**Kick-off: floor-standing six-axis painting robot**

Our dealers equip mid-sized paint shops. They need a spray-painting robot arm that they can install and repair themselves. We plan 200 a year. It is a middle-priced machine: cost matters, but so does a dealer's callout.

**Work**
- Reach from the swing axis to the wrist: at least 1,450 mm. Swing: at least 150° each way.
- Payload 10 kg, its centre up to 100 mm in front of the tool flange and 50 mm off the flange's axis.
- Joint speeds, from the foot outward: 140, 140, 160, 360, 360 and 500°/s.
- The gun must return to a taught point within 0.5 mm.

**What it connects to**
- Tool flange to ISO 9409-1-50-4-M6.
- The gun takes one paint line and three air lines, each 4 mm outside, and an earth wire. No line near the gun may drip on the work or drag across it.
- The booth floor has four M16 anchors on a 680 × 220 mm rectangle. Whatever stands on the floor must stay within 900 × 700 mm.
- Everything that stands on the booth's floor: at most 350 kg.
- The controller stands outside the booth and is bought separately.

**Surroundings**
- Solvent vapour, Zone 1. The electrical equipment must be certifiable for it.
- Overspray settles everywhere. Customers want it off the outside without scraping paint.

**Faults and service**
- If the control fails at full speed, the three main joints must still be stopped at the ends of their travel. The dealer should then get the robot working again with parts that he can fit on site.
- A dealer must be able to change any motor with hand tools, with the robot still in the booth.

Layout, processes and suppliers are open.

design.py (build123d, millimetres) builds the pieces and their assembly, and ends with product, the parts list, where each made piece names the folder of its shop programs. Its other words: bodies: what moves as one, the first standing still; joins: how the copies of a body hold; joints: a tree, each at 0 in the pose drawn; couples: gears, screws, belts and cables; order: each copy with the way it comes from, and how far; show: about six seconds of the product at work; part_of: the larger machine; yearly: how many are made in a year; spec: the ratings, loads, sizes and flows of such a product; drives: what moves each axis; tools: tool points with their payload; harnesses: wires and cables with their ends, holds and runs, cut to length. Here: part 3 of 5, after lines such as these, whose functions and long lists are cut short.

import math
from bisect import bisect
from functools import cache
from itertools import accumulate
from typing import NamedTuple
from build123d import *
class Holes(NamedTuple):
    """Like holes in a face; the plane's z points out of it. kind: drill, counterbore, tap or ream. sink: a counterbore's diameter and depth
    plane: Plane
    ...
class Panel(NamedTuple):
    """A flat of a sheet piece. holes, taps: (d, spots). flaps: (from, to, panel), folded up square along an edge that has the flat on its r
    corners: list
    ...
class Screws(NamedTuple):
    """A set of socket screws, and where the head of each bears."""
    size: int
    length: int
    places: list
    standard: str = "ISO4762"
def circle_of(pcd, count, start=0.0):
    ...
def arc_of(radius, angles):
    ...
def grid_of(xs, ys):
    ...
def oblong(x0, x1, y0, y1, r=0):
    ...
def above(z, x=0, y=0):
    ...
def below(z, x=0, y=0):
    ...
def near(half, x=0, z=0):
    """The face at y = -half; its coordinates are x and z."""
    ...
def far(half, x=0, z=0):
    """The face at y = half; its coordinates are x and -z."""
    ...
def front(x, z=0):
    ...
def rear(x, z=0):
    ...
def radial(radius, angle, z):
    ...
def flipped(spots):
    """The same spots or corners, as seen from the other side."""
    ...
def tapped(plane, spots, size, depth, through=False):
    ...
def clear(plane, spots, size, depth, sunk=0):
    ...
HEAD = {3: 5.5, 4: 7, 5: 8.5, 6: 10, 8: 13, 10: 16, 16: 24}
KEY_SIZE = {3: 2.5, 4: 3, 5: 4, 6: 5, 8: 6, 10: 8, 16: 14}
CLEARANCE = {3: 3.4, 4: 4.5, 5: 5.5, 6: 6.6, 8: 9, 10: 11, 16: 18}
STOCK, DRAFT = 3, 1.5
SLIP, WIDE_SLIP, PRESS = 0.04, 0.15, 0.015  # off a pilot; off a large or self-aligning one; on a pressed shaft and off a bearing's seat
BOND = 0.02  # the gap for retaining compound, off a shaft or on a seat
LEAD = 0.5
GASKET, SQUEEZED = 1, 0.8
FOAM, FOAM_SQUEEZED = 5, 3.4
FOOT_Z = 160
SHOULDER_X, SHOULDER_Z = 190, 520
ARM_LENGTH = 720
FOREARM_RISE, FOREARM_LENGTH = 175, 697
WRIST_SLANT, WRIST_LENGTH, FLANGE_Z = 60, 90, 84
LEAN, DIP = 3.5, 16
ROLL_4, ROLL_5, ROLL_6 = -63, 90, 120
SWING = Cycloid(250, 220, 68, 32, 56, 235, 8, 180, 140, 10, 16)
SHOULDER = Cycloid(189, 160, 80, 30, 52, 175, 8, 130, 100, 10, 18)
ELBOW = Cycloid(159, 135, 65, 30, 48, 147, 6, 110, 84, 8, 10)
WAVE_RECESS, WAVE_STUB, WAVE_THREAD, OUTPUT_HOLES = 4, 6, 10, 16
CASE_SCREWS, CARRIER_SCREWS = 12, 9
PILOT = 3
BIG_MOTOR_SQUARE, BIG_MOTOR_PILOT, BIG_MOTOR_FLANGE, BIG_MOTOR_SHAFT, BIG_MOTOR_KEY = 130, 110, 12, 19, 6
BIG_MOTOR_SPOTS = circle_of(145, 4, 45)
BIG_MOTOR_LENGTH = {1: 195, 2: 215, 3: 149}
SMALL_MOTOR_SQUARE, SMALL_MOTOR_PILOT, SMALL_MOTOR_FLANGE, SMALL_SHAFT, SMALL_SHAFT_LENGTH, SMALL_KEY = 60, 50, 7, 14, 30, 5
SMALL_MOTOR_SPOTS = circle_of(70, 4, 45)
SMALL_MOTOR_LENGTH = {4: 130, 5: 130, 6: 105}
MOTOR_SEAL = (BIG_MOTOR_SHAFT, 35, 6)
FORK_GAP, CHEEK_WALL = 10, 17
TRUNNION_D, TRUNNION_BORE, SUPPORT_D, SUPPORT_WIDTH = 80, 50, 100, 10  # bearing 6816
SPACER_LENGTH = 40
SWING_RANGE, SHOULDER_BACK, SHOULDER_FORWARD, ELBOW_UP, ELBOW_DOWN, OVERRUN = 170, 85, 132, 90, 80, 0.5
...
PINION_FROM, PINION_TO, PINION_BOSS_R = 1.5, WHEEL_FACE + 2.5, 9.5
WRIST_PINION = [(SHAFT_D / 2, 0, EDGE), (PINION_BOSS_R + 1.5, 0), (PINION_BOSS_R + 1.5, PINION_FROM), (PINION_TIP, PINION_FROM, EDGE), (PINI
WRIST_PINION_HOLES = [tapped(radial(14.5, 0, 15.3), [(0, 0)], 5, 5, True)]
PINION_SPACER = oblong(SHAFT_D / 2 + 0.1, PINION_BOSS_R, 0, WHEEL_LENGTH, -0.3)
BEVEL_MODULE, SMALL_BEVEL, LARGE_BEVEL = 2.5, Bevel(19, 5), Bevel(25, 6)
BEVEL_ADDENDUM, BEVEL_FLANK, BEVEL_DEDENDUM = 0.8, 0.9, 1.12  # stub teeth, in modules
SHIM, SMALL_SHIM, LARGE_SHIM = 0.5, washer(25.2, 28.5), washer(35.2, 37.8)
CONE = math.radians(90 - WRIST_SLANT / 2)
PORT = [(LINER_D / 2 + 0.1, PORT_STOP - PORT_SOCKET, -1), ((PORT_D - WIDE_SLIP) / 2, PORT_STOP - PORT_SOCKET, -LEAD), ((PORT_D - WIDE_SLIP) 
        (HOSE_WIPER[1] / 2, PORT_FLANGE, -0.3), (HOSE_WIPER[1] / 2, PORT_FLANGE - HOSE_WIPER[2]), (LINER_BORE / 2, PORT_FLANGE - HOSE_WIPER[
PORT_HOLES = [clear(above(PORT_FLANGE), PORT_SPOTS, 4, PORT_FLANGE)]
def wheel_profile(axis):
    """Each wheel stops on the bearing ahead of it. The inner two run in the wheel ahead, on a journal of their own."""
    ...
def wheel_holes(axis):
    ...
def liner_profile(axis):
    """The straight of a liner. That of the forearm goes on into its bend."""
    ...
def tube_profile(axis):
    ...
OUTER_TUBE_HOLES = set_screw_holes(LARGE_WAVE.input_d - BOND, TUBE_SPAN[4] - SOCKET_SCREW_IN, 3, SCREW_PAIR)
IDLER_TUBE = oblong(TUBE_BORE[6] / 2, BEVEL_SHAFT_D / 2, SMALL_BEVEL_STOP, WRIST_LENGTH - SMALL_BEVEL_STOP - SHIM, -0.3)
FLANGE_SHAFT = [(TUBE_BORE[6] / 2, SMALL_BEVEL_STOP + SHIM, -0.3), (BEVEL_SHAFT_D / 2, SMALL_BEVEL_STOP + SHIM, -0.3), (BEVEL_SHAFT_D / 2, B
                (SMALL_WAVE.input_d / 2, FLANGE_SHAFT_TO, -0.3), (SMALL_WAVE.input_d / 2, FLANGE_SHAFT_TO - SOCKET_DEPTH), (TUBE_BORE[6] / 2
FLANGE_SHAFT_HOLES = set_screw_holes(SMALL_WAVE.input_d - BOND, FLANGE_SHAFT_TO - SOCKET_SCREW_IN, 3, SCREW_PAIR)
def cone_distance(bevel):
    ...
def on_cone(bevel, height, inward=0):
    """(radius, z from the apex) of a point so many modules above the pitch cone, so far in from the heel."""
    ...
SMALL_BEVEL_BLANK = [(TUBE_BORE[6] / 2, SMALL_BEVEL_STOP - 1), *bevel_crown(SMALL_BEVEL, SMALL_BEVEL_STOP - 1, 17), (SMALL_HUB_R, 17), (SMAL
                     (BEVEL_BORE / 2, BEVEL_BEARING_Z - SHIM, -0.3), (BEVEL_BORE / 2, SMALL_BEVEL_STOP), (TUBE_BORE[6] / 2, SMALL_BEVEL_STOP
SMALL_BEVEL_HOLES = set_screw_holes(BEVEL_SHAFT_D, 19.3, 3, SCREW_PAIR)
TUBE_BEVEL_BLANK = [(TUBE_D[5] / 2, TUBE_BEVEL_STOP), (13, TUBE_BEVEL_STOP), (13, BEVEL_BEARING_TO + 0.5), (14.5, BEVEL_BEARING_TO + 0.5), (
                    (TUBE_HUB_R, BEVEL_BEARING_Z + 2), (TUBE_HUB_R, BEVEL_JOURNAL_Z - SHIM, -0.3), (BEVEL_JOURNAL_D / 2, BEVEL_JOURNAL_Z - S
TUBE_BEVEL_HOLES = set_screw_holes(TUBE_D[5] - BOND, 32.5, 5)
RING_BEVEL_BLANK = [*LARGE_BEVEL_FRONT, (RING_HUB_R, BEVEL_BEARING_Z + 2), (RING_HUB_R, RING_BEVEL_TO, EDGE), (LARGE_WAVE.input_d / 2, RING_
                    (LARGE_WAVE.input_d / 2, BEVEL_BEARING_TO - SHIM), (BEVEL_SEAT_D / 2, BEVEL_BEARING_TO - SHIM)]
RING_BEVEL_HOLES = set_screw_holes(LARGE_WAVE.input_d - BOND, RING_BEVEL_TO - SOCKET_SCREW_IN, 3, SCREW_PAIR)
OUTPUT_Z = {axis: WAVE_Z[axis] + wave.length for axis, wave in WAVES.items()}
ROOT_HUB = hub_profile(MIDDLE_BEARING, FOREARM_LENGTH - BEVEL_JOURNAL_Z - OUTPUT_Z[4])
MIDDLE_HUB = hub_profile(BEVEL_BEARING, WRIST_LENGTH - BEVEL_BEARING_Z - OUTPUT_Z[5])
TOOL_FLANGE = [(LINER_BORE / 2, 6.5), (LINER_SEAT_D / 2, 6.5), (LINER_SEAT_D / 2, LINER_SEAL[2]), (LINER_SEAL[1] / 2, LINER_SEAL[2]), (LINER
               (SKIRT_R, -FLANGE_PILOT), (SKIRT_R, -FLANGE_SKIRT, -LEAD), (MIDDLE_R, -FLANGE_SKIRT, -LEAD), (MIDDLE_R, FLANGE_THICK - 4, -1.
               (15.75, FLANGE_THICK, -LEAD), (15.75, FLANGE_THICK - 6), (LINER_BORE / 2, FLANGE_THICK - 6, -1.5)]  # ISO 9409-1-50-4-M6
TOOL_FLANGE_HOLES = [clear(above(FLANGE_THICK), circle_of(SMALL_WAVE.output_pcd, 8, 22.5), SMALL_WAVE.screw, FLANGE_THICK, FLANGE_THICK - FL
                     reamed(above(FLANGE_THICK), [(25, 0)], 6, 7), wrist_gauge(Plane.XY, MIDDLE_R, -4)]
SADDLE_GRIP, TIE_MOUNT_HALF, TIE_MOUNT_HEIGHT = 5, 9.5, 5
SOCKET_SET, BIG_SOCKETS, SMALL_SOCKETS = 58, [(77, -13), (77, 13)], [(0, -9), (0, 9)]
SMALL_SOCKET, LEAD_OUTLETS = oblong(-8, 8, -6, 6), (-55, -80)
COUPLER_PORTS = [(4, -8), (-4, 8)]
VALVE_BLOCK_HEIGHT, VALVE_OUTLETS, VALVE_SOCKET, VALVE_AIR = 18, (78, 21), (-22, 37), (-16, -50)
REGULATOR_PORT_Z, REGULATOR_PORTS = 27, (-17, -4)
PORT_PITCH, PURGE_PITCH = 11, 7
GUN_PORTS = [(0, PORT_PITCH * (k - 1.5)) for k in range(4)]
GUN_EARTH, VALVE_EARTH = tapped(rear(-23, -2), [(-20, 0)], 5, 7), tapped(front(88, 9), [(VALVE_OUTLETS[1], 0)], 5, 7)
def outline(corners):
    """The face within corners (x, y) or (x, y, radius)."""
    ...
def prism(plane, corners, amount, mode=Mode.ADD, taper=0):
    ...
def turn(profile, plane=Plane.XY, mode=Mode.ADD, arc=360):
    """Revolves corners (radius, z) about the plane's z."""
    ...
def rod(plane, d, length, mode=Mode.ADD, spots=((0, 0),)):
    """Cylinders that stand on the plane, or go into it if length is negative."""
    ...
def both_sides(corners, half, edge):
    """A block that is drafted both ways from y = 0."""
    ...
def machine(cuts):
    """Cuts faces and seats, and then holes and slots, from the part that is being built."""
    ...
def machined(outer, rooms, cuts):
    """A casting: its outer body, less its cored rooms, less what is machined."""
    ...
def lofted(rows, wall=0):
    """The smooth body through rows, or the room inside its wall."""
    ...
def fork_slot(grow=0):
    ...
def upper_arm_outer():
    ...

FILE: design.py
@cache
def upper_arm_room():
    floor, side_wall = DISC_HALF + FORK_GAP + CHEEK_WALL + STOCK, HUB_HALF - 2 - ARM_WALL
    carrier, trunnion = HUB_HALF - PILOT - 21, HUB_HALF - PILOT - 16
    with BuildPart() as room:
        add(lofted(ARM_ROWS, ARM_WALL))
        rod(above(ARM_LENGTH - 20), 400, 30, Mode.SUBTRACT)
        add(fork_slot(ARM_WALL + 1), mode=Mode.SUBTRACT)
        for side, boss in ((near, SUPPORT_D / 2 + 12), (far, ELBOW.flange_d / 2 + 4)):
            turn([(0, 0), (boss, 0), (boss + 12, -19), (0, -19)], side(floor + 2, 0, ARM_LENGTH), Mode.SUBTRACT)
        turn([(0, -carrier), (64, -carrier, 5), (84, -side_wall, 10), (HUB_R - 9, -side_wall, 4), (HUB_R - 9, side_wall, 4), (60, side_wall, 8), (44, trunnion, 5),
              (TRUNNION_BORE / 2, trunnion, 4), (TRUNNION_BORE / 2, HUB_HALF + STOCK), (TRUNNION_BORE / 2 - 1.5, HUB_HALF + 40), (0, HUB_HALF + 40)], near(0))
        for side, bore in ((near, SUPPORT_D - 12), (far, ELBOW.body_d - 6)):
            turn([(0, -CHEEK_WALL - STOCK), (bore / 2, -CHEEK_WALL - STOCK), (bore / 2, 0), (HEAD_WELL_R, 0, 5), (HEAD_WELL_R, HEAD_HALF + STOCK - floor),
                  (HEAD_WELL_R - 2, HEAD_HALF + 35 - floor), (0, HEAD_HALF + 35 - floor)], side(floor, 0, ARM_LENGTH))
        prism(Plane(REAR_STRIKER.location * Rot(0, 90, 0)).offset(-HUB_HALF), REAR_STRIKER_WALL, 2 * HUB_HALF, Mode.SUBTRACT)
        rod(ARM_POST, 22, -22, Mode.SUBTRACT)
        rod(ARM_DOG, DOG_BOSS_D - 4, -DOG_SHANK - 15, Mode.SUBTRACT)
        rod(far(HUB_HALF), 22, -21, Mode.SUBTRACT, flipped([SHOULDER_GAUGE]))
        rod(far(DISC_HALF, 0, ARM_LENGTH), GAUGE_SPOT_D + 10, HEAD_HALF - DISC_HALF, Mode.SUBTRACT, [CHEEK_GAUGE])
        rod(near(HUB_HALF), 22, -19, Mode.SUBTRACT, STOP_FIXINGS)
        prism(HATCH, oblong(-54, 54, -66, 66, 14), -21, Mode.SUBTRACT)
        prism(HATCH.offset(STOCK), HATCH_WINDOW, -27)
        prism(HATCH.offset(STOCK), HATCH_WINDOW, 33, taper=DRAFT)
    return room.part


def make_upper_arm():
    return machined(upper_arm_outer(), [fork_slot(), upper_arm_room()], ARM_CUTS)


@cache
def elbow_outer():
    side_face = DISC_HALF + STOCK
    with BuildPart() as elbow:
        both_sides(oblong(CASE_REAR - STOCK - 1, CASE_FRONT + STOCK + 1, CASE_BOTTOM - 2, CASE_TOP + 2, 7), CASE_HALF + 2, 4)
        for side in (near, far):
            turn([(0, 0), (DISC_R + 5, 0), (DISC_R + 6, 40), (0, 40)], side(side_face), Mode.SUBTRACT)
        both_sides(ROOT_BOSS, CASE_HALF - 2, 4)
        both_sides(ELBOW_NECK, side_face, 5)
        prism(near(side_face - 6), NECK_BEAD, 8, taper=DRAFT)
        turn([(0, -side_face), (DISC_R + 1, -side_face, 4), (DISC_R + 2.5, 0), (DISC_R + 1, side_face, 4), (0, side_face)], near(0))
        turn([(REBATE_R - 1.5, -side_face - 5), (DISC_R + 10, -side_face - 5), (DISC_R + 10, -REBATE_Y), (REBATE_R, -REBATE_Y)], near(0).rotated((0, 90 + REBATE_UP, 0)), Mode.SUBTRACT, REBATE_UP + REBATE_DOWN)
    return elbow.part


@cache
def elbow_room():
    inside, carrier, trunnion = DISC_HALF - 5, DISC_HALF - PILOT - 17, DISC_HALF - PILOT - 16
    with BuildPart() as room:
        prism(near(inside - 1), oblong(NECK_REAR + 7, 90, 20, NECK_TOP - 7, 8), -2 * (inside - 1))
        turn([(0, -carrier), (54, -carrier, 5), (72, -inside, 8), (DISC_R - 6, -inside, 5), (DISC_R - 6, inside, 5), (58, inside, 8), (44, trunnion, 5), (0, trunnion)], near(0))
        for side, thick, boss in ((near, trunnion, 44), (far, carrier, 54)):
            turn([(0, 0), (boss, 0, 4), (boss + 24, 20), (0, 20)], side(thick), Mode.SUBTRACT)
        turn([(114, 14), (122, 0, 3), (142, 0, 3), (150, 14)], near(inside - 11), Mode.SUBTRACT)
        rod(ELBOW_POST, 20, -22, Mode.SUBTRACT)
        turn(oblong(REBATE_R - 7, DISC_R + 10, -DISC_HALF - 5, 7 - REBATE_Y, 3), near(0).rotated((0, 107 + REBATE_UP, 0)), Mode.SUBTRACT, REBATE_UP + REBATE_DOWN + 28)
        turn([(0, 0), (TRUNNION_BORE / 2, 0), (TRUNNION_BORE / 2, DISC_HALF + STOCK), (TRUNNION_BORE / 2 - 1.5, DISC_HALF + 35), (0, DISC_HALF + 35)], near(0))
        prism(front(CASE_REAR - 5), TAIL_WINDOW, CASE_FRONT - CASE_REAR + 10)
        prism(front(CASE_REAR + 7), oblong(-33, 33, 87, 180, 3), CASE_FRONT - CASE_REAR - 2)
        prism(near(80), [(24, 178), (60, 146, 20), (112, 112, 10), (CASE_FRONT + 5, 112), (CASE_FRONT + 5, 178)], -160)
        prism(rear(NECK_REAR + 12), NECK_WINDOW, 16)
        for y in (-1, 1):
            prism(front(CASE_FRONT - 28), oblong(*sorted((46 * y, 95 * y)), FOREARM_RISE + 73, 290, 10), 40, Mode.SUBTRACT)
    return room.part


def make_elbow_housing():
    return machined(elbow_outer(), [elbow_room()], ELBOW_CUTS)


@cache
def tail_outer():
    joint = CASE_REAR - SQUEEZED
    with BuildPart() as tail:
        both_sides(TAIL_SIDE, CASE_HALF - 1, 8)
        both_sides(KEEL_SIDE, DISC_HALF, 5)
        prism(front(joint - 2), oblong(-100, 100, 100, 300), 30, Mode.SUBTRACT)
        prism(front(joint - TAIL_FLANGE), TAIL_RIM, TAIL_FLANGE + STOCK)
    return tail.part


@cache
def tail_room():
    with BuildPart() as room:
        prism(near(CASE_HALF - 7), TAIL_ROOM, -2 * (CASE_HALF - 7))
        fillet(room.edges().filter_by(Plane.XZ), 4)
        prism(near(DISC_HALF - 7), KEEL_ROOM, -2 * (DISC_HALF - 7))
        prism(front(NECK_REAR - 12), NECK_WINDOW, 16)
    return room.part


def make_tail_cover():
    return machined(tail_outer(), [tail_room()], TAIL_CUTS)


@cache
def forearm_outer():
    with BuildPart() as forearm:
        add(lofted(FOREARM_ROWS))
        prism(above(FOREARM_FROM - STOCK), MOTOR_PLATE_OUTLINE, FOREARM_FLANGE + STOCK)
        prism(VALVE_PAD.offset(2), oblong(-50, 50, -40, 40, 10), -36)
        rod(HOSE_PORT.offset(2), PORT_BOSS_D, -26)
    return forearm.part


@cache
def forearm_room():
    with BuildPart() as room:
        add(lofted([(FOREARM_FROM - 30, *FOREARM_ROWS[0][1:]), *FOREARM_ROWS], FOREARM_WALL + 1))
        rod(above(FOREARM_TO - 17), 220, 30, Mode.SUBTRACT)
        turn([(0, -1), (LINER_BORE, -1), (LINER_BORE, 0), (LINER_BORE / 2, 0, 5), (LINER_BORE / 2, 6), (0, 6)], above(FOREARM_TO - 17))  # a lead-in for the liner
        rod(VALVE_PAD, 18, -24, Mode.SUBTRACT, VALVE_SPOTS)
        rod(HOSE_PORT.offset(12), PORT_D - 2 * STOCK, -40)
    return room.part


def make_forearm():
    return machined(forearm_outer(), [forearm_room()], FOREARM_CUTS)


@cache
def nose_outer():
    with BuildPart() as nose:
        turn(NOSE_PROFILE)
        turn(SEAM_LUG, radial(ROOT_R - 1, 180, 602))
    return nose.part


@cache
def nose_room():
    with BuildPart() as room:
        with BuildSketch(below(GEAR_CASE_FLOOR)) as gears:
            Circle(41)
            with Locations(*SHAFT_SPOTS):
                Circle(PINION_ROOM_R)
            fillet([corner for corner in gears.vertices() if corner.center().length < 42], 4)
        extrude(amount=GEAR_CASE_FLOOR - FOREARM_TO + 30)
        turn([(0, GEAR_CASE_FLOOR), (22, GEAR_CASE_FLOOR), (22, GEAR_CASE_FLOOR + 14), (TUBE_R - 8, GEAR_CASE_FLOOR + 14, 5), (TUBE_R - 8, NOSE_TO + 30), (0, NOSE_TO + 30)])
    return room.part


def make_forearm_tube():
    return machined(nose_outer(), [nose_room()], NOSE_CUTS)


def knuckle(radius, bend, before, after):
    """A round bar that comes up z and bends to the slanted axis."""
    leg = bend * math.tan(math.radians(WRIST_SLANT / 2))
    with BuildPart() as bar:
        rod(below(-leg), 2 * radius, before - leg)
        revolve(above(-leg).rotated((0, 0, 180)) * Face(Wire.make_circle(radius)), Axis((bend, 0, -leg), (0, 1, 0)), WRIST_SLANT)
        rod(SLANT.offset(leg), 2 * radius, after - leg)
    return bar.part


def knuckle_room(d, before, after):
    """The gear room of a wrist body, round the hose duct. The duct's web stands on the outside of the bend."""
    with BuildPart() as room:
        add(knuckle(d / 2 - 2, d / 2 + 3, before + 25, after + 25))
        add(knuckle(DUCT_R, DUCT_R + 1, DUCT_END + 2, DUCT_END + 2), mode=Mode.SUBTRACT)
        prism(Plane.XY.rotated((0, WRIST_SLANT / 2 - 90, 0)).offset(4), DUCT_WEB, d, Mode.SUBTRACT)
        add(knuckle(LINER_BORE / 2, DUCT_BEND, DUCT_END + 4, DUCT_END + 4))
    return room.part

def wrist_root_outer():
    with BuildPart() as root:
        add(knuckle(ROOT_R, ROOT_R + KNUCKLE_THROAT, ROOT_IN + 1, ROOT_OUT + 2))
        turn(SEAM_LUG, radial(ROOT_R, 180 - ROLL_4, 16 - ROOT_IN))
    return root.part


def wrist_root_room():
    return knuckle_room(ROOT_ROOM_D, ROOT_IN, ROOT_OUT)


def make_wrist_root():
    return machined(wrist_root_outer(), [wrist_root_room()], ROOT_CUTS)


def wrist_middle_outer():
    with BuildPart() as middle:
        add(knuckle(MIDDLE_R, MIDDLE_R + KNUCKLE_THROAT, MIDDLE_IN - 2, MIDDLE_OUT + 2))
        turn([(0, -1), (ROOT_R, -1), (ROOT_R, 21, 4), (MIDDLE_R - 8, 33), (0, 33)], above(-MIDDLE_IN))
    return middle.part


def wrist_middle_room():
    return knuckle_room(MIDDLE_ROOM_D, MIDDLE_IN, MIDDLE_OUT)


def make_wrist_middle():
    return machined(wrist_middle_outer(), [wrist_middle_room()], MIDDLE_CUTS)


def cover_profile(rim, height, edge, crown, stock=0):
    """A round cover from its joint face; stock is left on both faces of its flange."""
    foot = rim - 14
    top = foot - height * math.tan(math.radians(DRAFT))
    return [(foot - COVER_WALL, -stock), (rim + 0.2 + 0.06 * stock, -stock), (rim - 0.2 - 0.03 * stock, COVER_FLANGE + stock / 2), (foot, COVER_FLANGE + stock / 2, 1.2 + stock / 2), (top, height - crown, edge), (top / 3, height, rim), (0, height),
            (0, height - COVER_WALL), (top / 3, height - COVER_WALL, rim), (top - COVER_WALL, height - crown - COVER_WALL, edge - COVER_WALL)]


def cover_holes(rim):
    return clear(below(0), COVER_SPOTS[rim], 5, COVER_FLANGE)


def round_cover(sizes):
    with BuildPart() as cover:
        turn(cover_profile(*sizes))
        machine([cover_holes(sizes[0])])
    return cover.part


def make_shoulder_cover():
    return round_cover(SHOULDER_COVER)


def make_shoulder_motor_cover():
    return round_cover(SHOULDER_MOTOR_COVER)


def make_elbow_cover():
    return round_cover(ELBOW_COVER)


def make_elbow_motor_cover():
    return round_cover(ELBOW_MOTOR_COVER)


@cache
def hood_room():
    with BuildPart() as room:
        add(hood_body(6))
        for x, y in HOOD_SPOTS:
            prism(above(-STOCK - 1, x * 1.15, y * 1.1), oblong(-16, 16, -14, 14, 8), HOOD_DEPTH + STOCK, Mode.SUBTRACT, -DRAFT)
    return room.part


def hood_body(wall):
    half, top, knee = 68 - wall, HOOD_DEPTH - wall, HOOD_DEPTH - 24 - wall
    with BuildPart() as body:
        loft([above(-STOCK) * outline(oblong(-half, half, -half, half)), above(top) * outline(oblong(2 - half, half - 2, 2 - half, half - 2))])
        prism(front(-80), [(-half - 10, knee - 4), (-6, top), (-6, top + 5), (-half - 10, top + 5)], 160, Mode.SUBTRACT)
        fillet([edge for edge in body.edges() if edge.center().Z > 0], 11 - wall)
    return body.part


def make_rear_hood():
    return machined(hood_body(0), [hood_room()], HOOD_CUTS)


# ---------------------------------------------------------------- sheet pieces

def flap_plane(plane, start, end, thick):
    """Where the flat beyond a bend lies. The inner radius is one thickness."""
    along = (plane.from_local_coords(end) - plane.from_local_coords(start)).normalized()
    out = plane.z_dir.cross(along)
    return Plane(plane.from_local_coords(start) + (out + plane.z_dir) * 2 * thick, along, -out)


def panel_taps(panel, thick, plane=Plane.XY):
    taps = [tapped(Plane(plane.origin, plane.x_dir, -plane.z_dir), flipped(spots), size, thick, True) for size, spots in panel.taps]
    return taps + [tap for start, end, flap in panel.flaps for tap in panel_taps(flap, thick, flap_plane(plane, start, end, thick))]


def fold(panel, thick, plane):
    prism(plane, panel.corners, thick)
    for d, spots in panel.holes:
        rod(plane, d, thick, Mode.SUBTRACT, spots)
    for window in panel.windows:
        prism(plane, window, thick, Mode.SUBTRACT)
    for start, end, flap in panel.flaps:
        beyond = flap_plane(plane, start, end, thick)
        edge = Face(Wire.make_polygon([plane.from_local_coords(p) for p in (start, end, (*end, thick), (*start, thick))]))
        revolve(edge, Axis(plane.from_local_coords((*start, 2 * thick)), beyond.x_dir), 90)
        fold(flap, thick, beyond)


def sheet(panel, thick, holes=()):
    with BuildPart() as piece:
        fold(panel, thick, Plane.XY)
        machine([*panel_taps(panel, thick), *holes])
    return piece.part


def wrap(radius, low, high, arc):
    with BuildPart() as film:
        revolve(Plane.XZ * outline(oblong(radius, radius + FILM, 0, high - low)), Axis.Z, arc)
    return film.part


def make_floor_plate():
    with BuildPart() as plate:
        fold(FLOOR_PLATE, PEDESTAL_PLATE, Plane.XY)
        chamfer(plate.edges().group_by(Axis.Z)[-1], PLATE_EDGE)
        machine(FLOOR_PLATE_HOLES)
    return plate.part


def make_pedestal_side():
    return sheet(PEDESTAL_SIDE, PEDESTAL_WALL)


def make_pedestal_gusset():
    return sheet(PEDESTAL_GUSSET, PEDESTAL_WALL)


def make_pedestal_top():
    with BuildPart() as plate:
        fold(PEDESTAL_TOP, TOP_PLATE, Plane.XY)
        chamfer(plate.edges().filter_by(Plane.XY), PLATE_EDGE)
        machine(PEDESTAL_CUTS[1:])
    return plate.part


def make_drum_wrap():
    return wrap(*DRUM_WRAP)


def make_band_wrap():
    return wrap(*BAND_WRAP)


def make_box_body():
    return sheet(BOX_BODY, SHEET)


def make_box_lid():
    return sheet(BOX_LID, SHEET)


def make_side_case():
    return sheet(SIDE_CASE, SHEET)


def make_gun_bracket():
    return sheet(GUN_BRACKET, THICK_SHEET)


def make_box_front():
    return sheet(BOX_FRONT, END_PLATE)


def make_connector_plate():
    return sheet(CONNECTOR_PLATE, END_PLATE)


def make_turret_plate():
    return sheet(TURRET_PLATE, THICK_SHEET)


def make_hatch_plate():
    return sheet(HATCH_PLATE, SHEET)


def make_base_door():
    return sheet(DOOR_PLATE, THICK_SHEET)


def make_bottom_cover():
    return sheet(BOTTOM_COVER, THICK_SHEET)


def make_pointer_plate():
    return sheet(POINTER_PLATE, THICK_SHEET)


def make_zero_plate():
    return sheet(ZERO_PLATE, SHEET)


def make_stop_cap():
    return sheet(STOP_CAP, CAP_HEIGHT)


def make_stop_pad():
    return sheet(STOP_PAD, STOP_PAD_THICK)


def make_small_shim():
    return sheet(SMALL_SHIM, SHIM)


def make_large_shim():
    return sheet(LARGE_SHIM, SHIM)


def make_hose_bracket():
    return sheet(HOSE_BRACKET, BRACKET_SHEET)


def make_valve_plate():
    return sheet(VALVE_PLATE, THICK_SHEET)


def make_stop_plate():
    return sheet(STOP_PLATE, STOP_PLATE_THICK, STOP_PLATE_HOLES)


def make_hose_rail():
    return sheet(HOSE_RAIL, RAIL_THICK)


def make_side_gasket():
    return sheet(SIDE_GASKET, GASKET)


def make_hatch_gasket():
    return sheet(HATCH_GASKET, GASKET)


def make_door_gasket():
    return sheet(DOOR_GASKET, GASKET)


def make_bottom_gasket():
    return sheet(BOTTOM_GASKET, GASKET)


def make_hood_gasket():
    return sheet(HOOD_GASKET, GASKET)


def make_box_gasket():
    return sheet(BOX_GASKET, GASKET)


def make_lid_gasket():
    return sheet(LID_GASKET, FOAM)


def make_tail_gasket():
    return sheet(TAIL_GASKET, GASKET)


def make_neck_gasket():
    return sheet(NECK_GASKET, GASKET)


def make_shoulder_gasket():
    return sheet(SHOULDER_GASKET, GASKET)


def make_elbow_gasket():
    return sheet(ELBOW_GASKET, GASKET)


# ---------------------------------------------------------------- turned pieces and gears

def turned(profile, holes=()):
    with BuildPart() as piece:
        turn(profile)
        machine(holes)
    return piece.part


def half_tooth(module, teeth, radius):
    """Half the angle that an involute tooth of 20 degrees takes at a radius."""
    pressure, pitch = math.radians(20), module * teeth / 2
    slope = math.acos(min(pitch * math.cos(pressure) / radius, 1))
    return (math.pi * module / 2 - BACKLASH) / (2 * pitch) + math.tan(pressure) - pressure - math.tan(slope) + slope


def keyway(bore, width, length, plane=Plane.XY):
    prism(plane, oblong(0, bore / 2 + KEY_RISE[width] + KEYWAY_PLAY, -width / 2, width / 2), length, Mode.SUBTRACT)


def spur(profile, module, teeth, low, high, holes, key=None):
    """A spur gear with a tooth on +x."""
    root, tip = module * (teeth / 2 - 1.25), module * (teeth / 2 + 1.1)
    start = max(root + 0.3 * module, module * teeth / 2 * math.cos(math.radians(20)))
    flank = [arc_of(r, [math.degrees(math.pi / teeth - half_tooth(module, teeth, r))])[0] for r in (root, start, (start + tip) / 2, tip)]
    other = flipped(flank)
    gap = Face(Wire([Edge.make_line(*flank[:2]), Edge.make_three_point_arc(*flank[1:]), Edge.make_line(flank[3], other[3]),
                     Edge.make_three_point_arc(*other[:0:-1]), Edge.make_line(other[1], other[0]), Edge.make_line(other[0], flank[0])]))
    with BuildPart() as gear:
        turn(profile)
        with Locations(above(low)), PolarLocations(0, teeth, 180 / teeth):
            add(Solid.extrude(gap, (0, 0, high - low)), mode=Mode.SUBTRACT)
        if key:
            keyway(*key)
        machine(holes)
    return gear.part


def bevel_gap(bevel):
    """Three arcs round the gap on +x at the heel, each by three points: flank, root, flank. The flanks are the involutes of the back cone."""
    back = cone_distance(bevel) * math.tan(CONE)
    teeth = 2 * back / BEVEL_MODULE
    flank = []
    for height in (BEVEL_ADDENDUM + 0.2, 0, -BEVEL_FLANK):
        radius = back + height * BEVEL_MODULE
        angle = math.pi / teeth - half_tooth(BEVEL_MODULE, teeth, radius)
        x, z = on_cone(bevel, (radius * math.cos(angle) - back) / BEVEL_MODULE)
        flank.append(Vector(x, radius * math.sin(angle), z))
    other = [Vector(p.X, -p.Y, p.Z) for p in reversed(flank)]
    x, z = on_cone(bevel, -BEVEL_DEDENDUM)
    return [flank, [flank[2], Vector(x, 0, z), other[0]], other]


def bevel_gear(profile, bevel, holes):
    """A straight bevel gear with its apex at the origin."""
    arcs = bevel_gap(bevel)
    ends = [Wire([*(Edge.make_three_point_arc(*(p * size for p in arc)) for arc in arcs), Edge.make_line(arcs[2][2] * size, arcs[0][0] * size)]) for size in (0.7, 1.05)]
    with BuildPart() as gear:
        turn(profile)
        with PolarLocations(0, bevel.teeth):
            add(Solid.make_loft(ends, ruled=True), mode=Mode.SUBTRACT)
        machine(holes)
    return gear.part


def make_wrist_motor_plate():
    with BuildPart() as plate:
        prism(Plane.XY, MOTOR_PLATE_OUTLINE, PLATE_THICK)
        machine(MOTOR_PLATE_CUTS)
    return plate.part


def make_drive_shaft():
    with BuildPart() as shaft:
        turn(DRIVE_SHAFT)
        for start, end, floor in KEYSEATS:
            prism(front(floor), oblong(-SMALL_KEY / 2, SMALL_KEY / 2, start, end, SMALL_KEY / 2), 5, Mode.SUBTRACT)
    return shaft.part


def wrist_wheel(axis):
    return spur(wheel_profile(axis), WRIST_MODULE, WRIST_WHEEL_TEETH, 0, WHEEL_FACE, wheel_holes(axis))


def make_cable_tube():
    return turned(CABLE_TUBE)


def make_tube_bush():
    return turned(TUBE_BUSH)


def make_stop_dog():
    with BuildPart() as dog:
        turn(STOP_DOG)
        for side in (near, far):
            prism(side(DOG_THICK / 2, 0, DOG_HEIGHT / 2), oblong(-DOG_WIDTH, DOG_WIDTH, -DOG_HEIGHT / 2, DOG_HEIGHT / 2), DOG_WIDTH, Mode.SUBTRACT)
        machine(puller_thread(DOG_HEIGHT))
    return dog.part


def make_swing_dog():
    with BuildPart() as dog:
        turn(SWING_DOG)
        split(bisect_by=Plane.XY, keep=Keep.BOTTOM)
        prism(Plane.XY, SWING_BLADE, SWING_BLADE_HEIGHT)
        machine(puller_thread(SWING_BLADE_HEIGHT))
    return dog.part


def make_stop_pin():
    return turned(STOP_PIN, puller_thread(PIN_HEIGHT))


def make_trunnion():
    return turned(TRUNNION, TRUNNION_HOLES)


def make_shoulder_adapter():
    return turned(adapter_profile(SHOULDER), adapter_holes(SHOULDER))


def make_elbow_adapter():
    return turned(adapter_profile(ELBOW), adapter_holes(ELBOW))


def make_swing_wheel():
    return spur(SWING_WHEEL, SWING_MODULE, SWING_WHEEL_TEETH, 0, SWING_WHEEL_WIDTH, SWING_WHEEL_HOLES)


def make_swing_pinion():
    return spur(SWING_PINION, SWING_MODULE, SWING_PINION_TEETH, SWING_PINION_HUB, SWING_PINION_LENGTH, SWING_PINION_HOLES, (BIG_MOTOR_SHAFT, BIG_MOTOR_KEY, SWING_PINION_LENGTH))


def make_wrist_pinion():
    return spur(WRIST_PINION, WRIST_MODULE, WRIST_PINION_TEETH, PINION_FROM, PINION_TO, WRIST_PINION_HOLES, (SHAFT_D, SMALL_KEY, WHEEL_LENGTH))


def make_pinion_spacer():
    return turned(PINION_SPACER)


def make_outer_wheel():
    return wrist_wheel(4)


def make_middle_wheel():
    return wrist_wheel(5)


def make_inner_wheel():
    return wrist_wheel(6)


def make_outer_tube():
    return turned(tube_profile(4), OUTER_TUBE_HOLES)


def make_middle_tube():
    return turned(tube_profile(5))


def make_inner_tube():
    return turned(tube_profile(6))


def make_idler_tube():
    return turned(IDLER_TUBE)


def make_flange_shaft():
    return turned(FLANGE_SHAFT, FLANGE_SHAFT_HOLES)


def make_hose_port():
    return turned(PORT, PORT_HOLES)


def make_forearm_liner():
    with BuildPart() as liner:
        turn(liner_profile(4))
        revolve(liner.faces().sort_by(Axis.Z)[0], Axis((-LINER_BEND, 0, 0), (0, 1, 0)), 90)
        extrude(liner.faces().sort_by(Axis.X)[0], LINER_RISE - LINER_BEND)
    return liner.part


def make_root_liner():
    return turned(liner_profile(5))


def make_middle_liner():
    return turned(liner_profile(6))


def make_small_bevel():
    return bevel_gear(SMALL_BEVEL_BLANK, SMALL_BEVEL, SMALL_BEVEL_HOLES)


def make_tube_bevel():
    return bevel_gear(TUBE_BEVEL_BLANK, LARGE_BEVEL, TUBE_BEVEL_HOLES)


def make_ring_bevel():
    return bevel_gear(RING_BEVEL_BLANK, LARGE_BEVEL, RING_BEVEL_HOLES)


def make_root_hub():
    return turned(ROOT_HUB)


def make_middle_hub():
    return turned(MIDDLE_HUB)


def make_tool_flange():
    return turned(TOOL_FLANGE, TOOL_FLANGE_HOLES)


def make_encoder_board():
    return sheet(Panel(oblong(-BOARD_LENGTH / 2, BOARD_LENGTH / 2, -BOARD_WIDTH / 2, BOARD_WIDTH / 2), [(3.2, BOARD_SPOTS), (2.6, moved(CELL_HOLDER_PEGS, *CELL_HOLDER))]), BOARD_THICK)


# ---------------------------------------------------------------- bought parts

def hexagon(across):
    return circle_of(across / math.cos(math.pi / 6), 6)


@cache
def cap_screw(size, length):
    with BuildPart() as screw:
        turn([(0, -length), (size / 2, -length, -min(0.12 * size, 0.6)), (size / 2, 0), (HEAD[size] / 2, 0), (HEAD[size] / 2, size, -0.1 * size), (0, size)])
        prism(above(size), hexagon(KEY_SIZE[size]), -0.55 * size, Mode.SUBTRACT)
    return screw.part


def button_screw(size, length):
    with BuildPart() as screw:
        turn([(0, -length), (size / 2, -length, -0.6), (size / 2, 0), (0.875 * size, 0), (0.875 * size, 0.1 * size), (0.72 * size, 0.4 * size, 0.7 * size), (0.4 * size, 0.55 * size), (0, 0.55 * size)])
        prism(above(0.55 * size), hexagon(KEY_SIZE[size] - 1), -0.35 * size, Mode.SUBTRACT)
    return screw.part


def set_screw(size):
    with BuildPart() as screw:
        turn([(0, -size), (size / 2, -size, -min(0.12 * size, 0.6)), (size / 2, 0), (0, 0)])
        prism(Plane.XY, hexagon(size / 2), -0.45 * size, Mode.SUBTRACT)
    return screw.part


def make_nut():
    with BuildPart() as nut:
        prism(Plane.XY, hexagon(10), 5.2)
        rod(Plane.XY, 6, 5.2, Mode.SUBTRACT)
    return nut.part


def make_blind_nut():
    """Its shoulder stands on z = 0, and its shank goes down into the sheet."""
    end = BLIND_NUT_THREAD - BLIND_NUT_SHANK
    return turned([(2, -BLIND_NUT_SHANK), (BLIND_NUT_HOLE / 2, -BLIND_NUT_SHANK), (BLIND_NUT_HOLE / 2, 0), (4, 0), (4, 3.2), (2.6, 3.2), (2.6, 9.8, -0.5), (0, 9.8), (0, end), (2, end)])


def dowel(d, length):
    return turned([(0, 0), (d / 2, 0, -d / 10), (d / 2, length, -d / 10), (0, length)])

def make_key():
    with BuildPart() as key:
        prism(front(0), oblong(-SMALL_KEY / 2, SMALL_KEY / 2, 0, KEY_LENGTH, SMALL_KEY / 2), SMALL_KEY)
    return key.part


def raceway(bore, outside, width, play=0):
    r = bore / 2 + (outside - bore) * 0.16 + play
    return r, [(r, 0.25 * width), (r - (outside - bore) * 0.08, 0.5 * width), (r, 0.75 * width)]


def inner_ring(bore, outside, width):
    r, groove = raceway(bore, outside, width)
    return turned([(bore / 2, 0, -0.3), (r, 0), *groove, (r, width), (bore / 2, width, -0.3)])


def outer_ring(bore, outside, width):
    """With its balls and seals, which stand back from the faces."""
    (r, balls), land = raceway(bore, outside, width, 0.03), outside / 2 - (outside - bore) * 0.16
    return turned([(r, 0.3), (land, 0.3), (land, 0), (outside / 2, 0, -0.3), (outside / 2, width, -0.3), (land, width), (land, width - 0.3), (r, width - 0.3), *balls[::-1]])


def wave_case(wave):
    """Flexspline, the outer ring of the crossed roller bearing, the input cover and the oil seals."""
    inside, bore, rim = wave.output_d / 2 + 0.05, wave.input_d / 2 + 1.55, (wave.case_d - SLIP) / 2
    return turned([(bore, 0), (rim, 0, -0.5), (rim, wave.case_length, -0.3), (inside, wave.case_length), (inside, 3), (bore, 3)],
                  [clear(above(wave.case_length), circle_of(wave.case_pcd, CASE_SCREWS), wave.screw, wave.case_length)])


def wave_taps(wave):
    return tapped(above(wave.length), circle_of(wave.output_pcd, OUTPUT_HOLES), wave.screw, WAVE_THREAD)


def wave_output(wave):
    """Circular spline, the inner ring of the crossed roller bearing, and the output cover."""
    r, bore, floor = (wave.output_d - SLIP) / 2, wave.input_d / 2 + 1.55, wave.length - WAVE_RECESS
    return turned([(bore, 3.05), (r, 3.05), (r, wave.length, -0.5), (wave.recess_d / 2, wave.length, -0.3), (wave.recess_d / 2, floor), (bore, floor)], [wave_taps(wave)])


def wave_input(wave):
    """The hollow wave generator, on two bearings of its own."""
    stub, r, top = (wave.input_d - BOND) / 2, wave.input_d / 2 + 1.5, wave.length - WAVE_RECESS - 1
    return turned([(wave.bore / 2, -WAVE_STUB), (stub, -WAVE_STUB, -0.3), (stub, 0), (r, 0), (r, top), (wave.bore / 2, top)])


def lip_seal(bore, outside, width):
    r, rim, wall = bore / 2, outside / 2, (outside - bore) / 8
    return turned([(r, 0), (r + wall, 0), (r + 1.5 * wall, width - wall), (rim - wall, width - wall), (rim - wall, 0), (rim, 0, -0.4), (rim, width), (r + wall / 2, width), (r, width / 2)])


def make_anchor():
    with BuildPart() as anchor:
        turn([(0, -PEDESTAL_PLATE), (8, -PEDESTAL_PLATE), (8, 0), (15, 0), (15, 3), (8, 3), (8, 32, -1), (0, 32)])
        prism(above(3), hexagon(24), 14)
    return anchor.part


def make_eyebolt():
    with BuildPart() as eye:
        turn([(0, -17), (5, -17, -0.6), (5, 0), (12.5, 0), (12.5, 3), (7, 8), (0, 8)])
        with Locations(near(0, 0, 22.5 + 1)):
            Torus(17.5, 5)
    return eye.part


def make_spacer():
    with BuildPart() as spacer:
        prism(Plane.XY, hexagon(10), SPACER_LENGTH)
        rod(Plane.XY, 6, -8)
        rod(above(SPACER_LENGTH), 6, -12, Mode.SUBTRACT)
    return spacer.part


def buffer(d, height):
    return turned([(0, -BUFFER_STUD), (5, -BUFFER_STUD, -0.6), (5, 0), (d / 2, 0), (d / 2, height, 8), (0, height)])


def jaws(plane, length):
    """The two jaws of a coupling hub that stand on the plane."""
    for angle in (22.5, 202.5):
        turn(oblong(SMALL_SHAFT / 2 + 0.5, COUPLING_D / 2, 0, length), Plane(plane.location * Rot(0, 0, angle)), arc=45)


def make_coupling_hub():
    """From the middle of the coupling, with its slit and clamp screw."""
    face = above(-COUPLING_GAP / 2)
    screw = near(6, -CLAMP_SCREW_OUT, -(COUPLING_GAP + COUPLING_HUB) / 2)
    with BuildPart() as hub:
        jaws(face, (COUPLING_GAP + SPIDER_THICK) / 2)
        chamfer(hub.edges().group_by(Axis.Z)[-1], 1)
        turn(oblong(SMALL_SHAFT / 2, COUPLING_D / 2, -COUPLING_HUB, 0), face)
        keyway(SMALL_SHAFT, SMALL_KEY, -COUPLING_HUB, face)
        prism(face, oblong(-COUPLING_D, 0, -0.5, 0.5), -COUPLING_HUB, Mode.SUBTRACT)
        rod(screw, 6, 10, Mode.SUBTRACT)
        rod(screw, 3, -12)
        prism(screw, hexagon(KEY_SIZE[3]), -2, Mode.SUBTRACT)
    return hub.part


def make_coupling_spider():
    with BuildPart() as spider:
        turn(oblong(4, SMALL_SHAFT / 2 + 0.5, -SPIDER_THICK / 2, SPIDER_THICK / 2))
        for angle in (45, 135):
            jaws(above(-SPIDER_THICK / 2).rotated((0, 0, angle)), SPIDER_THICK)
    return spider.part


def make_grease_nipple():
    with BuildPart() as nipple:
        turn([(0, -7), (4, -7, -0.6), (4, 0), (0, 0)])
        prism(Plane.XY, hexagon(11), 13)
        turn([(0, 0), (3.5, 0), (3.5, 7), (2.2, 9), (3.25, 11.5, 2), (2, 14), (0, 14)], Plane((0, 0, 9), (0, 1, 0), (-1, 0, 1)))
    return nipple.part


def make_tie_mount():
    with BuildPart() as mount:
        prism(Plane.XY, oblong(-TIE_MOUNT_HALF, TIE_MOUNT_HALF, -TIE_MOUNT_HALF, TIE_MOUNT_HALF, 2), 2)
        prism(Plane.XY, oblong(-4, 4, -5, 5, 1), TIE_MOUNT_HEIGHT)
        prism(above(2), oblong(-5, 5, -2, 2), 1.6, Mode.SUBTRACT)
    return mount.part


def make_saddle():
    with BuildPart() as saddle:
        prism(Plane.XY, oblong(-14, 14, -11, 11, 3), SADDLE_HEIGHT)
        machine([clear(above(SADDLE_HEIGHT), [(0, 0)], 5, SADDLE_HEIGHT, SADDLE_HEIGHT - SADDLE_GRIP)])
    return saddle.part


def pilot_r(gear, d):
    return (d - (WIDE_SLIP if gear is SWING else SLIP)) / 2


def reducer_case(gear):
    """Pin ring with its flange, the outer races of the main bearings and the oil seal."""
    inside, body, rim = pilot_r(gear, gear.carrier_d) + 0.07, pilot_r(gear, gear.body_d), gear.flange_d / 2
    spots = circle_of(gear.case_pcd, CASE_SCREWS, 15 * (gear is SWING))
    face, thick = above(gear.flange_to), gear.flange_to - gear.flange_from
    return turned([(inside, 5), (body, 5, -1), (body, gear.flange_from), (rim, gear.flange_from, -0.5), (rim, gear.flange_to, -0.5), (body, gear.flange_to), (body, gear.length, -1), (inside, gear.length)],
                  [tapped(face, spots, gear.case_screw, thick, True) if gear is SWING else clear(face, spots, gear.case_screw, thick)])


def reducer_carrier(gear):
    """Output carrier with its cranks and two cycloid discs."""
    bore, mouth = (33, 50.05) if gear is SWING else (12.05, 21)
    r = pilot_r(gear, gear.carrier_d)
    return turned([(bore, 0), (r, 0, -0.6), (r, gear.length), (mouth, gear.length), (mouth, gear.length - 24), (bore, gear.length - 24)],
                  [clear(above(gear.length), circle_of(gear.carrier_pcd, CARRIER_SCREWS), gear.carrier_screw, gear.length, gear.carrier_sink)])


def make_swing_input():
    face = CARRIER_Z - SWING_WHEEL_Z - SWING_WHEEL_WIDTH
    return turned([(30, SWING.length - 23), (50, SWING.length - 23), (50, face), ((SWING_WHEEL_BORE - SLIP) / 2, face), ((SWING_WHEEL_BORE - SLIP) / 2, face + 4, -0.5), (30, face + 4)], [tapped(above(face), SWING_WHEEL_SPOTS, 5, 10)])


def reducer_input(gear):
    top = gear.flange_to + adapter_height(gear) - ADAPTER_PILOT
    with BuildPart() as shaft:
        turn([(0, gear.length - 40), (12, gear.length - 40), (12, gear.length - 23), (INPUT_HUB_D / 2, gear.length - 23), (INPUT_HUB_D / 2, top, -1), (BIG_MOTOR_SHAFT / 2, top, -0.5), (BIG_MOTOR_SHAFT / 2, top - 29), (0, top - 29)])
        keyway(BIG_MOTOR_SHAFT, BIG_MOTOR_KEY, -29, above(top))
    return shaft.part


def motor_case(square, flange, pilot, shaft, length, spots, screw):
    """Flange, stator, brake housing and encoder cap. The shaft points along +z."""
    half, cap = square / 2, 0.16 * length
    with BuildPart() as case:
        prism(Plane.XY, oblong(-half, half, -half, half, square / 9), -flange)
        prism(above(-flange), oblong(-half, half, -half, half, -0.62 * half), flange + cap - length)
        turn([(0, -length), (0.8 * half, -length, 4), (0.8 * half, cap - length), (0, cap - length)])
        turn([(0, 0), ((pilot - SLIP) / 2, 0), ((pilot - SLIP) / 2, flange / 2, -0.6), (0, flange / 2)])
        rod(above(flange), shaft + 0.06, 8 - flange - length, Mode.SUBTRACT)
        rod(above(-flange - 5), half + 1, -0.45 * length - 2, Mode.SUBTRACT)
        rod(Plane.XY, CLEARANCE[screw], -flange, Mode.SUBTRACT, spots)
    return case.part


def keyed_shaft(d, key, start, end, key_from):
    turn([(0, start), (d / 2, start), (d / 2, end, -0.5), (0, end)])
    prism(front(0), oblong(-key / 2, key / 2, key_from, end - 2, key / 2), d / 2 + KEY_RISE[key])


def big_motor(axis):
    length = BIG_MOTOR_LENGTH[axis]
    with BuildPart() as motor:
        add(motor_case(BIG_MOTOR_SQUARE, BIG_MOTOR_FLANGE, BIG_MOTOR_PILOT, BIG_MOTOR_SHAFT, length, BIG_MOTOR_SPOTS, 8))
        prism(above(SOCKET_SET - length - 8), oblong(60, 87, -25, 24, 6), -18)
        if axis == 3:
            for x, y in BIG_SOCKETS:
                prism(above(SOCKET_SET - length, x, y), SMALL_SOCKET, -8)
        else:
            rod(above(SOCKET_SET - length), 15, -8, spots=BIG_SOCKETS)
        rod(Plane.XY, *MOTOR_SEAL[1:], Mode.SUBTRACT)
    return motor.part


def big_rotor(axis):
    with BuildPart() as rotor:
        keyed_shaft(BIG_MOTOR_SHAFT, BIG_MOTOR_KEY, 9 - BIG_MOTOR_LENGTH[axis], 33, 8)
        rod(above(-BIG_MOTOR_FLANGE - 6), BIG_MOTOR_SQUARE / 2, -0.45 * BIG_MOTOR_LENGTH[axis])
    return rotor.part


def small_motor(axis):
    length = SMALL_MOTOR_LENGTH[axis]
    with BuildPart() as motor:
        add(motor_case(SMALL_MOTOR_SQUARE, SMALL_MOTOR_FLANGE, SMALL_MOTOR_PILOT, SMALL_SHAFT, length, SMALL_MOTOR_SPOTS, 4))
        for plane in [rear(-SMALL_MOTOR_SQUARE / 2, z) for z in LEAD_OUTLETS] if axis == 6 else [below(-length, x, y) for x, y in SMALL_SOCKETS]:
            prism(plane, SMALL_SOCKET, 4)
    return motor.part


def small_rotor(axis):
    with BuildPart() as rotor:
        turn([(0, 9 - SMALL_MOTOR_LENGTH[axis]), (SMALL_SHAFT / 2, 9 - SMALL_MOTOR_LENGTH[axis]), (SMALL_SHAFT / 2, SMALL_SHAFT_LENGTH, -LEAD), (0, SMALL_SHAFT_LENGTH)])
        prism(front(KEYSEATS[0][2]), oblong(-SMALL_KEY / 2, SMALL_KEY / 2, MOTOR_KEY_FROM, MOTOR_KEY_FROM + KEY_LENGTH, SMALL_KEY / 2), SMALL_KEY, Mode.SUBTRACT)
        rod(above(-SMALL_MOTOR_FLANGE - 6), SMALL_MOTOR_SQUARE / 2, -0.45 * SMALL_MOTOR_LENGTH[axis])
    return rotor.part


def make_power_socket():
    with BuildPart() as socket:
        prism(Plane.XY, oblong(-57, 57, -22, 22, 4), -4)
        prism(above(8), oblong(-42, 42, -17, 17, 3), -24)
        prism(above(-16), oblong(-38, 38, -13, 13, 2), 14, Mode.SUBTRACT)
        rod(Plane.XY, CLEARANCE[4], -4, Mode.SUBTRACT, POWER_SPOTS)
    return socket.part


def flanged_port(bore, depth):
    with BuildPart() as port:
        prism(Plane.XY, oblong(-18.5, 18.5, -18.5, 18.5, 4), -4)
        rod(above(8), 23, -24)
        rod(above(-16), bore, depth, Mode.SUBTRACT)
        rod(Plane.XY, CLEARANCE[4], -4, Mode.SUBTRACT, FLANGE_SPOTS)
    return port.part


def make_purge_inlet():
    """One tube comes in from outside, and three go on inside."""
    with BuildPart() as inlet:
        add(flanged_port(8, 16))
        rod(above(-2), 17, 2, Mode.SUBTRACT)
        rod(Plane.XY, 2.5, 8, Mode.SUBTRACT, grid_of((-PURGE_PITCH, 0, PURGE_PITCH), (0,)))
    return inlet.part


def make_purge_exhaust():
    """The air comes in by the spigot, and leaves downward past the flow switch and the relief valve."""
    with BuildPart() as exhaust:
        prism(Plane.XY, oblong(-32, 32, EXHAUST_LEAD[1], 24, 5), 27)
        rod(Plane.XY, 20, -6)
        rod(above(-6), 16, 28, Mode.SUBTRACT)
        rod(near(0, 0, 13), 16, -EXHAUST_LEAD[1], Mode.SUBTRACT)
        machine([tapped(below(0), EXHAUST_SPOTS, 4, 9)])
    return exhaust.part


def make_grommet():
    return turned([(2.5, -1.5), (6.5, -1.5, 1), (6.5, 0), (GROMMET_HOLE / 2, 0), (GROMMET_HOLE / 2, SHEET), (6.5, SHEET), (6.5, SHEET + 1.5, 1), (2.5, SHEET + 1.5)])


def make_hose_coupler():
    """The hoses and the valve cable plug in from below; z = 0 is its top."""
    with BuildPart() as coupler:
        prism(Plane.XY, oblong(-29, 29, -27, 27, 5), -COUPLER_HEIGHT)
        rod(Plane.XY, 12, 10, spots=COUPLER_PORTS)
        rod(front(29, -10), 12, 8)
        rod(rear(-29, -10), 10, 8)
        machine([tapped(Plane.XY, COUPLER_SPOTS, 5, 11)])
    return coupler.part


def make_valve_block():
    with BuildPart() as block:
        prism(Plane.XY, oblong(-32, 88, -45, 45, 3), VALVE_BLOCK_HEIGHT)
        rod(Plane.XY, 13, VALVE_BLOCK_HEIGHT, Mode.SUBTRACT, VALVE_SPOTS[2:])
        rod(above(VALVE_BLOCK_HEIGHT), 10, 10, spots=moved(GUN_PORTS, *VALVE_OUTLETS) + [VALVE_SOCKET])
        prism(above(VALVE_BLOCK_HEIGHT), oblong(52, 84, -42, -4, 2), 14)
        rod(above(2), 13, VALVE_BLOCK_HEIGHT + 8, spots=[VALVE_AIR])
        machine([tapped(below(0), VALVE_BLOCK_SPOTS, 5, 11), VALVE_EARTH])
    return block.part


def make_paint_regulator():
    with BuildPart() as regulator:
        prism(above(VALVE_BLOCK_HEIGHT), oblong(-32, 30, -43, 7, 4), 54)
        fillet(regulator.faces().sort_by(Axis.Z)[-1].edges(), 2)
        rod(rear(-32, REGULATOR_PORT_Z), 12, 9, spots=[(-y, 0) for y in REGULATOR_PORTS])
    return regulator.part


def make_spray_gun():
    """Manifold, needle cylinder, angle head and air cap; the nozzle points along +z."""
    with BuildPart() as gun:
        prism(near(GUN_HALF), oblong(-23, 23, -14, 12, 3), -2 * GUN_HALF)
        turn([(0, -44), (8, -44, -1), (8, -34), (11, -34), (11, 50), (0, 50)], front(0))
        prism(near(16), oblong(NOZZLE[0] - 17, NOZZLE[0] + 17, -17, 16, 4), -32)
        turn([(0, 16), (15, 16), (15, 27, -1), (9, 28), (4, NOZZLE[2]), (0.6, NOZZLE[2]), (0.6, 28), (0, 28)], above(0, NOZZLE[0]))
        rod(above(27, NOZZLE[0]), 6, 11, spots=[(0, -10), (0, 10)])
        rod(above(-14), 10, -9, spots=GUN_PORTS)
        machine([GUN_EARTH, *(tapped(side(GUN_HALF), GUN_SPOTS, 5, 10) for side in (near, far))])
    return gun.part


# ---------------------------------------------------------------- places

def up(z, angle=0):
    return Pos(0, 0, z) * Rot(0, 0, angle)


OVER = Rot(180, 0, 0)
ON_FOOT = up(FOOT_Z)
ON_BOX = ON_FOOT * Pos(BOX_X, BOX_Y, BOX_Z)
ON_SHOULDER = ON_FOOT * Pos(SHOULDER_X, 0, SHOULDER_Z)
ON_ARM = ON_SHOULDER * Rot(0, LEAN, 0)
ON_HEAD = ON_ARM * up(ARM_LENGTH)
ON_ELBOW = ON_HEAD * Rot(0, DIP - LEAN, 0)
ON_FOREARM = ON_ELBOW * up(FOREARM_RISE) * Rot(0, 90, 0)
ON_AXIS_4 = ON_FOREARM * up(0, ROLL_4)
ON_ROOT = ON_AXIS_4 * up(FOREARM_LENGTH)
ON_AXIS_5 = ON_ROOT * SLANT.location * up(0, ROLL_5)
ON_MIDDLE = ON_AXIS_5 * up(WRIST_LENGTH)
ON_AXIS_6 = ON_MIDDLE * SLANT.location * up(0, ROLL_6)
ON_GUN = ON_AXIS_6 * up(FLANGE_Z + GUN_Z)

ON_BOX_FRONT, ON_BOX_REAR = ON_BOX * front(BOX_LENGTH / 2).location, ON_BOX * front(-BOX_LENGTH / 2 - END_PLATE).location
ON_EXHAUST = ON_BOX * near(BOX_WIDTH / 2, EXHAUST_X, EXHAUST_Z).location
ON_GROMMET = ON_BOX * Pos(GROMMET_X, -BOX_WIDTH / 2 - EXHAUST_LEAD[2], SIDE_CASE_Z - SIDE_CASE_HEIGHT / 2)
ON_DOORS, ON_BOTTOM = [ON_FOOT * DOOR.location, ON_BOX_REAR * Pos(*BOX_DOOR) * OVER], ON_FOOT * below(BOTTOM_SUNK).location
ON_BOARD = ON_BOX * Pos(BOARD_X, BOARD_Y, STANDOFF)
ON_HOOD = ON_FOOT * HOOD_PAD.location
ON_RAILS = [ON_FOOT * TURRET_RAIL.location, ON_ARM * ARM_RAIL.location]
ON_SADDLES = [rail * Pos(*spot) * up(RAIL_THICK, angle) for rail in ON_RAILS for spot, angle in zip(SADDLE_SPOTS, (0, 90))]
ON_COUPLER = ON_ELBOW * Pos(COUPLER_X, -CASE_HALF - COUPLER_OUT, COUPLER_TOP)
ON_VALVE_PAD, ON_PORT, ON_NIPPLE = (ON_FOREARM * plane.location for plane in (VALVE_PAD, HOSE_PORT, NIPPLE))
ON_VALVES = ON_VALVE_PAD * up(SPACER_LENGTH + THICK_SHEET)
GASKET_IN = up((SQUEEZED - GASKET) / 2)

ON_REDUCER = {1: ON_FOOT * below(CARRIER_Z).location, 2: ON_SHOULDER * far(HUB_HALF - PILOT).location, 3: ON_HEAD * far(DISC_HALF - PILOT).location}
ON_CARRIER = {1: ON_REDUCER[1], 2: ON_ARM * far(HUB_HALF - PILOT).location, 3: ON_ELBOW * far(DISC_HALF - PILOT).location}
ON_ADAPTER = {2: ON_REDUCER[2] * up(SHOULDER.flange_to), 3: ON_REDUCER[3] * up(ELBOW.flange_to)}
ON_TRUNNIONS = [ON_ARM * near(HUB_HALF - PILOT).location, ON_ELBOW * near(DISC_HALF - PILOT).location]
ON_SHOULDER_RIMS, ON_HEAD_RIMS = ([frame * side(half).location for side in (near, far)] for frame, half in ((ON_SHOULDER, TURRET_HALF), (ON_HEAD, HEAD_HALF)))

ON_LINE = {axis: ON_FOREARM * Pos(*spot) for axis, spot in zip(SHAFT_ANGLE, SHAFT_SPOTS)}
ON_SHAFT = {axis: ON_LINE[axis] * up(0, angle + 180 + (180 + angle * WRIST_WHEEL_TEETH) / WRIST_PINION_TEETH) for axis, angle in SHAFT_ANGLE.items()}
ON_MOTOR = {1: ON_FOOT * Pos(SWING_MOTOR_X, 0) * up(DECK_Z, 90), 2: ON_ADAPTER[2] * up(adapter_height(SHOULDER), 90) * OVER, 3: ON_ADAPTER[3] * up(adapter_height(ELBOW), 90) * OVER,
            **{axis: line * up(CASE_FRONT) for axis, line in ON_LINE.items()}}
ON_SWING_PINION = ON_MOTOR[1] * up(SWING_WHEEL_Z - SWING_PINION_HUB - 1 - DECK_Z, 180 / SWING_PINION_TEETH)
ON_ROOT_SLANT, ON_MIDDLE_SLANT = ON_ROOT * SLANT.location, ON_MIDDLE * SLANT.location
ON_WAVE = {axis: frame * up(WAVE_Z[axis]) for axis, frame in zip(WAVES, (ON_FOREARM, ON_ROOT_SLANT, ON_MIDDLE_SLANT))}
ON_OUTPUT = {axis: frame * up(WAVE_Z[axis]) for axis, frame in zip(WAVES, (ON_AXIS_4, ON_AXIS_5, ON_AXIS_6))}
ON_WHEEL = {axis: ON_FOREARM * up(z) for axis, z in WHEEL_Z.items()}
ON_SMALL_BEVELS = [ON_ROOT * OVER, ON_ROOT_SLANT * up(0, 180 / SMALL_BEVEL.teeth), ON_MIDDLE * OVER, ON_MIDDLE_SLANT * up(0, 180 / SMALL_BEVEL.teeth)]
ON_TUBE_BEVEL, ON_RING_BEVEL, ON_FLANGE = ON_ROOT * OVER, ON_ROOT_SLANT * up(0, 180 / LARGE_BEVEL.teeth), ON_AXIS_6 * up(OUTPUT_Z[6])
ON_PINIONS = [shaft * up(FOREARM_TO + WHEEL_LENGTH * (6 - axis)) for axis, shaft in ON_SHAFT.items()]
ON_SPACERS = [ON_SHAFT[axis] * up(FOREARM_TO + WHEEL_LENGTH * k) for axis, k in ((4, 1), (4, 0), (5, 0))]
ON_COUPLINGS = [shaft * up(COUPLING_Z) for shaft in ON_SHAFT.values()]
ON_KEYS = [*(pinion * Pos(KEYSEATS[1][2], 0, 0.5) for pinion in ON_PINIONS),
           *(shaft * Pos(KEYSEATS[0][2], 0, z) for z in (SHAFT_FROM + KEYSEATS[0][0], CASE_FRONT + MOTOR_KEY_FROM) for shaft in ON_SHAFT.values())]
ON_TIE_MOUNTS = {axis: ON_MOTOR[axis] * far(BIG_MOTOR_SQUARE / 2, 12, 55 - BIG_MOTOR_LENGTH[axis]).location for axis in (2, 3)}  # for the purge tubes
ON_POSTS = [ON_BOX * Pos(*BOX_POST, SHEET), ON_FOOT * TURRET_POSTS[0].location, ON_ARM * ARM_POST.location, ON_ELBOW * ELBOW_POST.location, ON_FOOT * TURRET_POSTS[1].location, ON_FOOT * Pos(*FLOOR_POST, TURRET_FLOOR)]
ON_REAR_SEAT, ON_FRONT_SEAT, ON_STOP_PIN = (ON_FOOT * plane.location for plane in (REAR_SEAT, FRONT_SEAT, SWING_STOP))
ON_STOP_PADS = [ON_ELBOW * Rot(0, angle, 0) * Pos(0, STOP_PAD_Y) * up(0, facing) * near(y).location
                for angle, facing in ((ELBOW_UP + OVERRUN, 180), (-ELBOW_DOWN - OVERRUN, 0)) for y in (0, -STOP_PAD_THICK)]


def over(frames, z, spots=((0, 0),)):
    """The spots at height z in one frame or several."""
    return [frame * Pos(x, y, z) for frame in (frames if isinstance(frames, list) else [frames]) for x, y in spots]


def heads(frame, *cuts):
    """Where heads bear in clearance holes, or where pins and set screws end flush."""
    return [place for holes in cuts for place in over(frame * holes.plane.location, -holes.sink[1], holes.spots)]


def of_size(cuts, size):
    return [cut for cut in cuts if isinstance(cut, Holes) and cut.d == CLEARANCE[size]]


SCREWS = {
    "Foot screw": Screws(16, 35, heads(ON_FOOT, *of_size(BASE_CUTS, 16))),
    "Swing case screw": Screws(8, 50, heads(ON_FOOT, *of_size(BASE_CUTS, 8))),
    "Swing carrier screw": Screws(10, 70, over(ON_CARRIER[1], SWING.length - SWING.carrier_sink, circle_of(SWING.carrier_pcd, CARRIER_SCREWS))),
    "Swing wheel screw": Screws(5, 16, heads(ON_FOOT * up(SWING_WHEEL_Z), *SWING_WHEEL_HOLES)),
    "Swing motor screw": Screws(8, 25, over(ON_MOTOR[1] * OVER, BIG_MOTOR_FLANGE, BIG_MOTOR_SPOTS)),
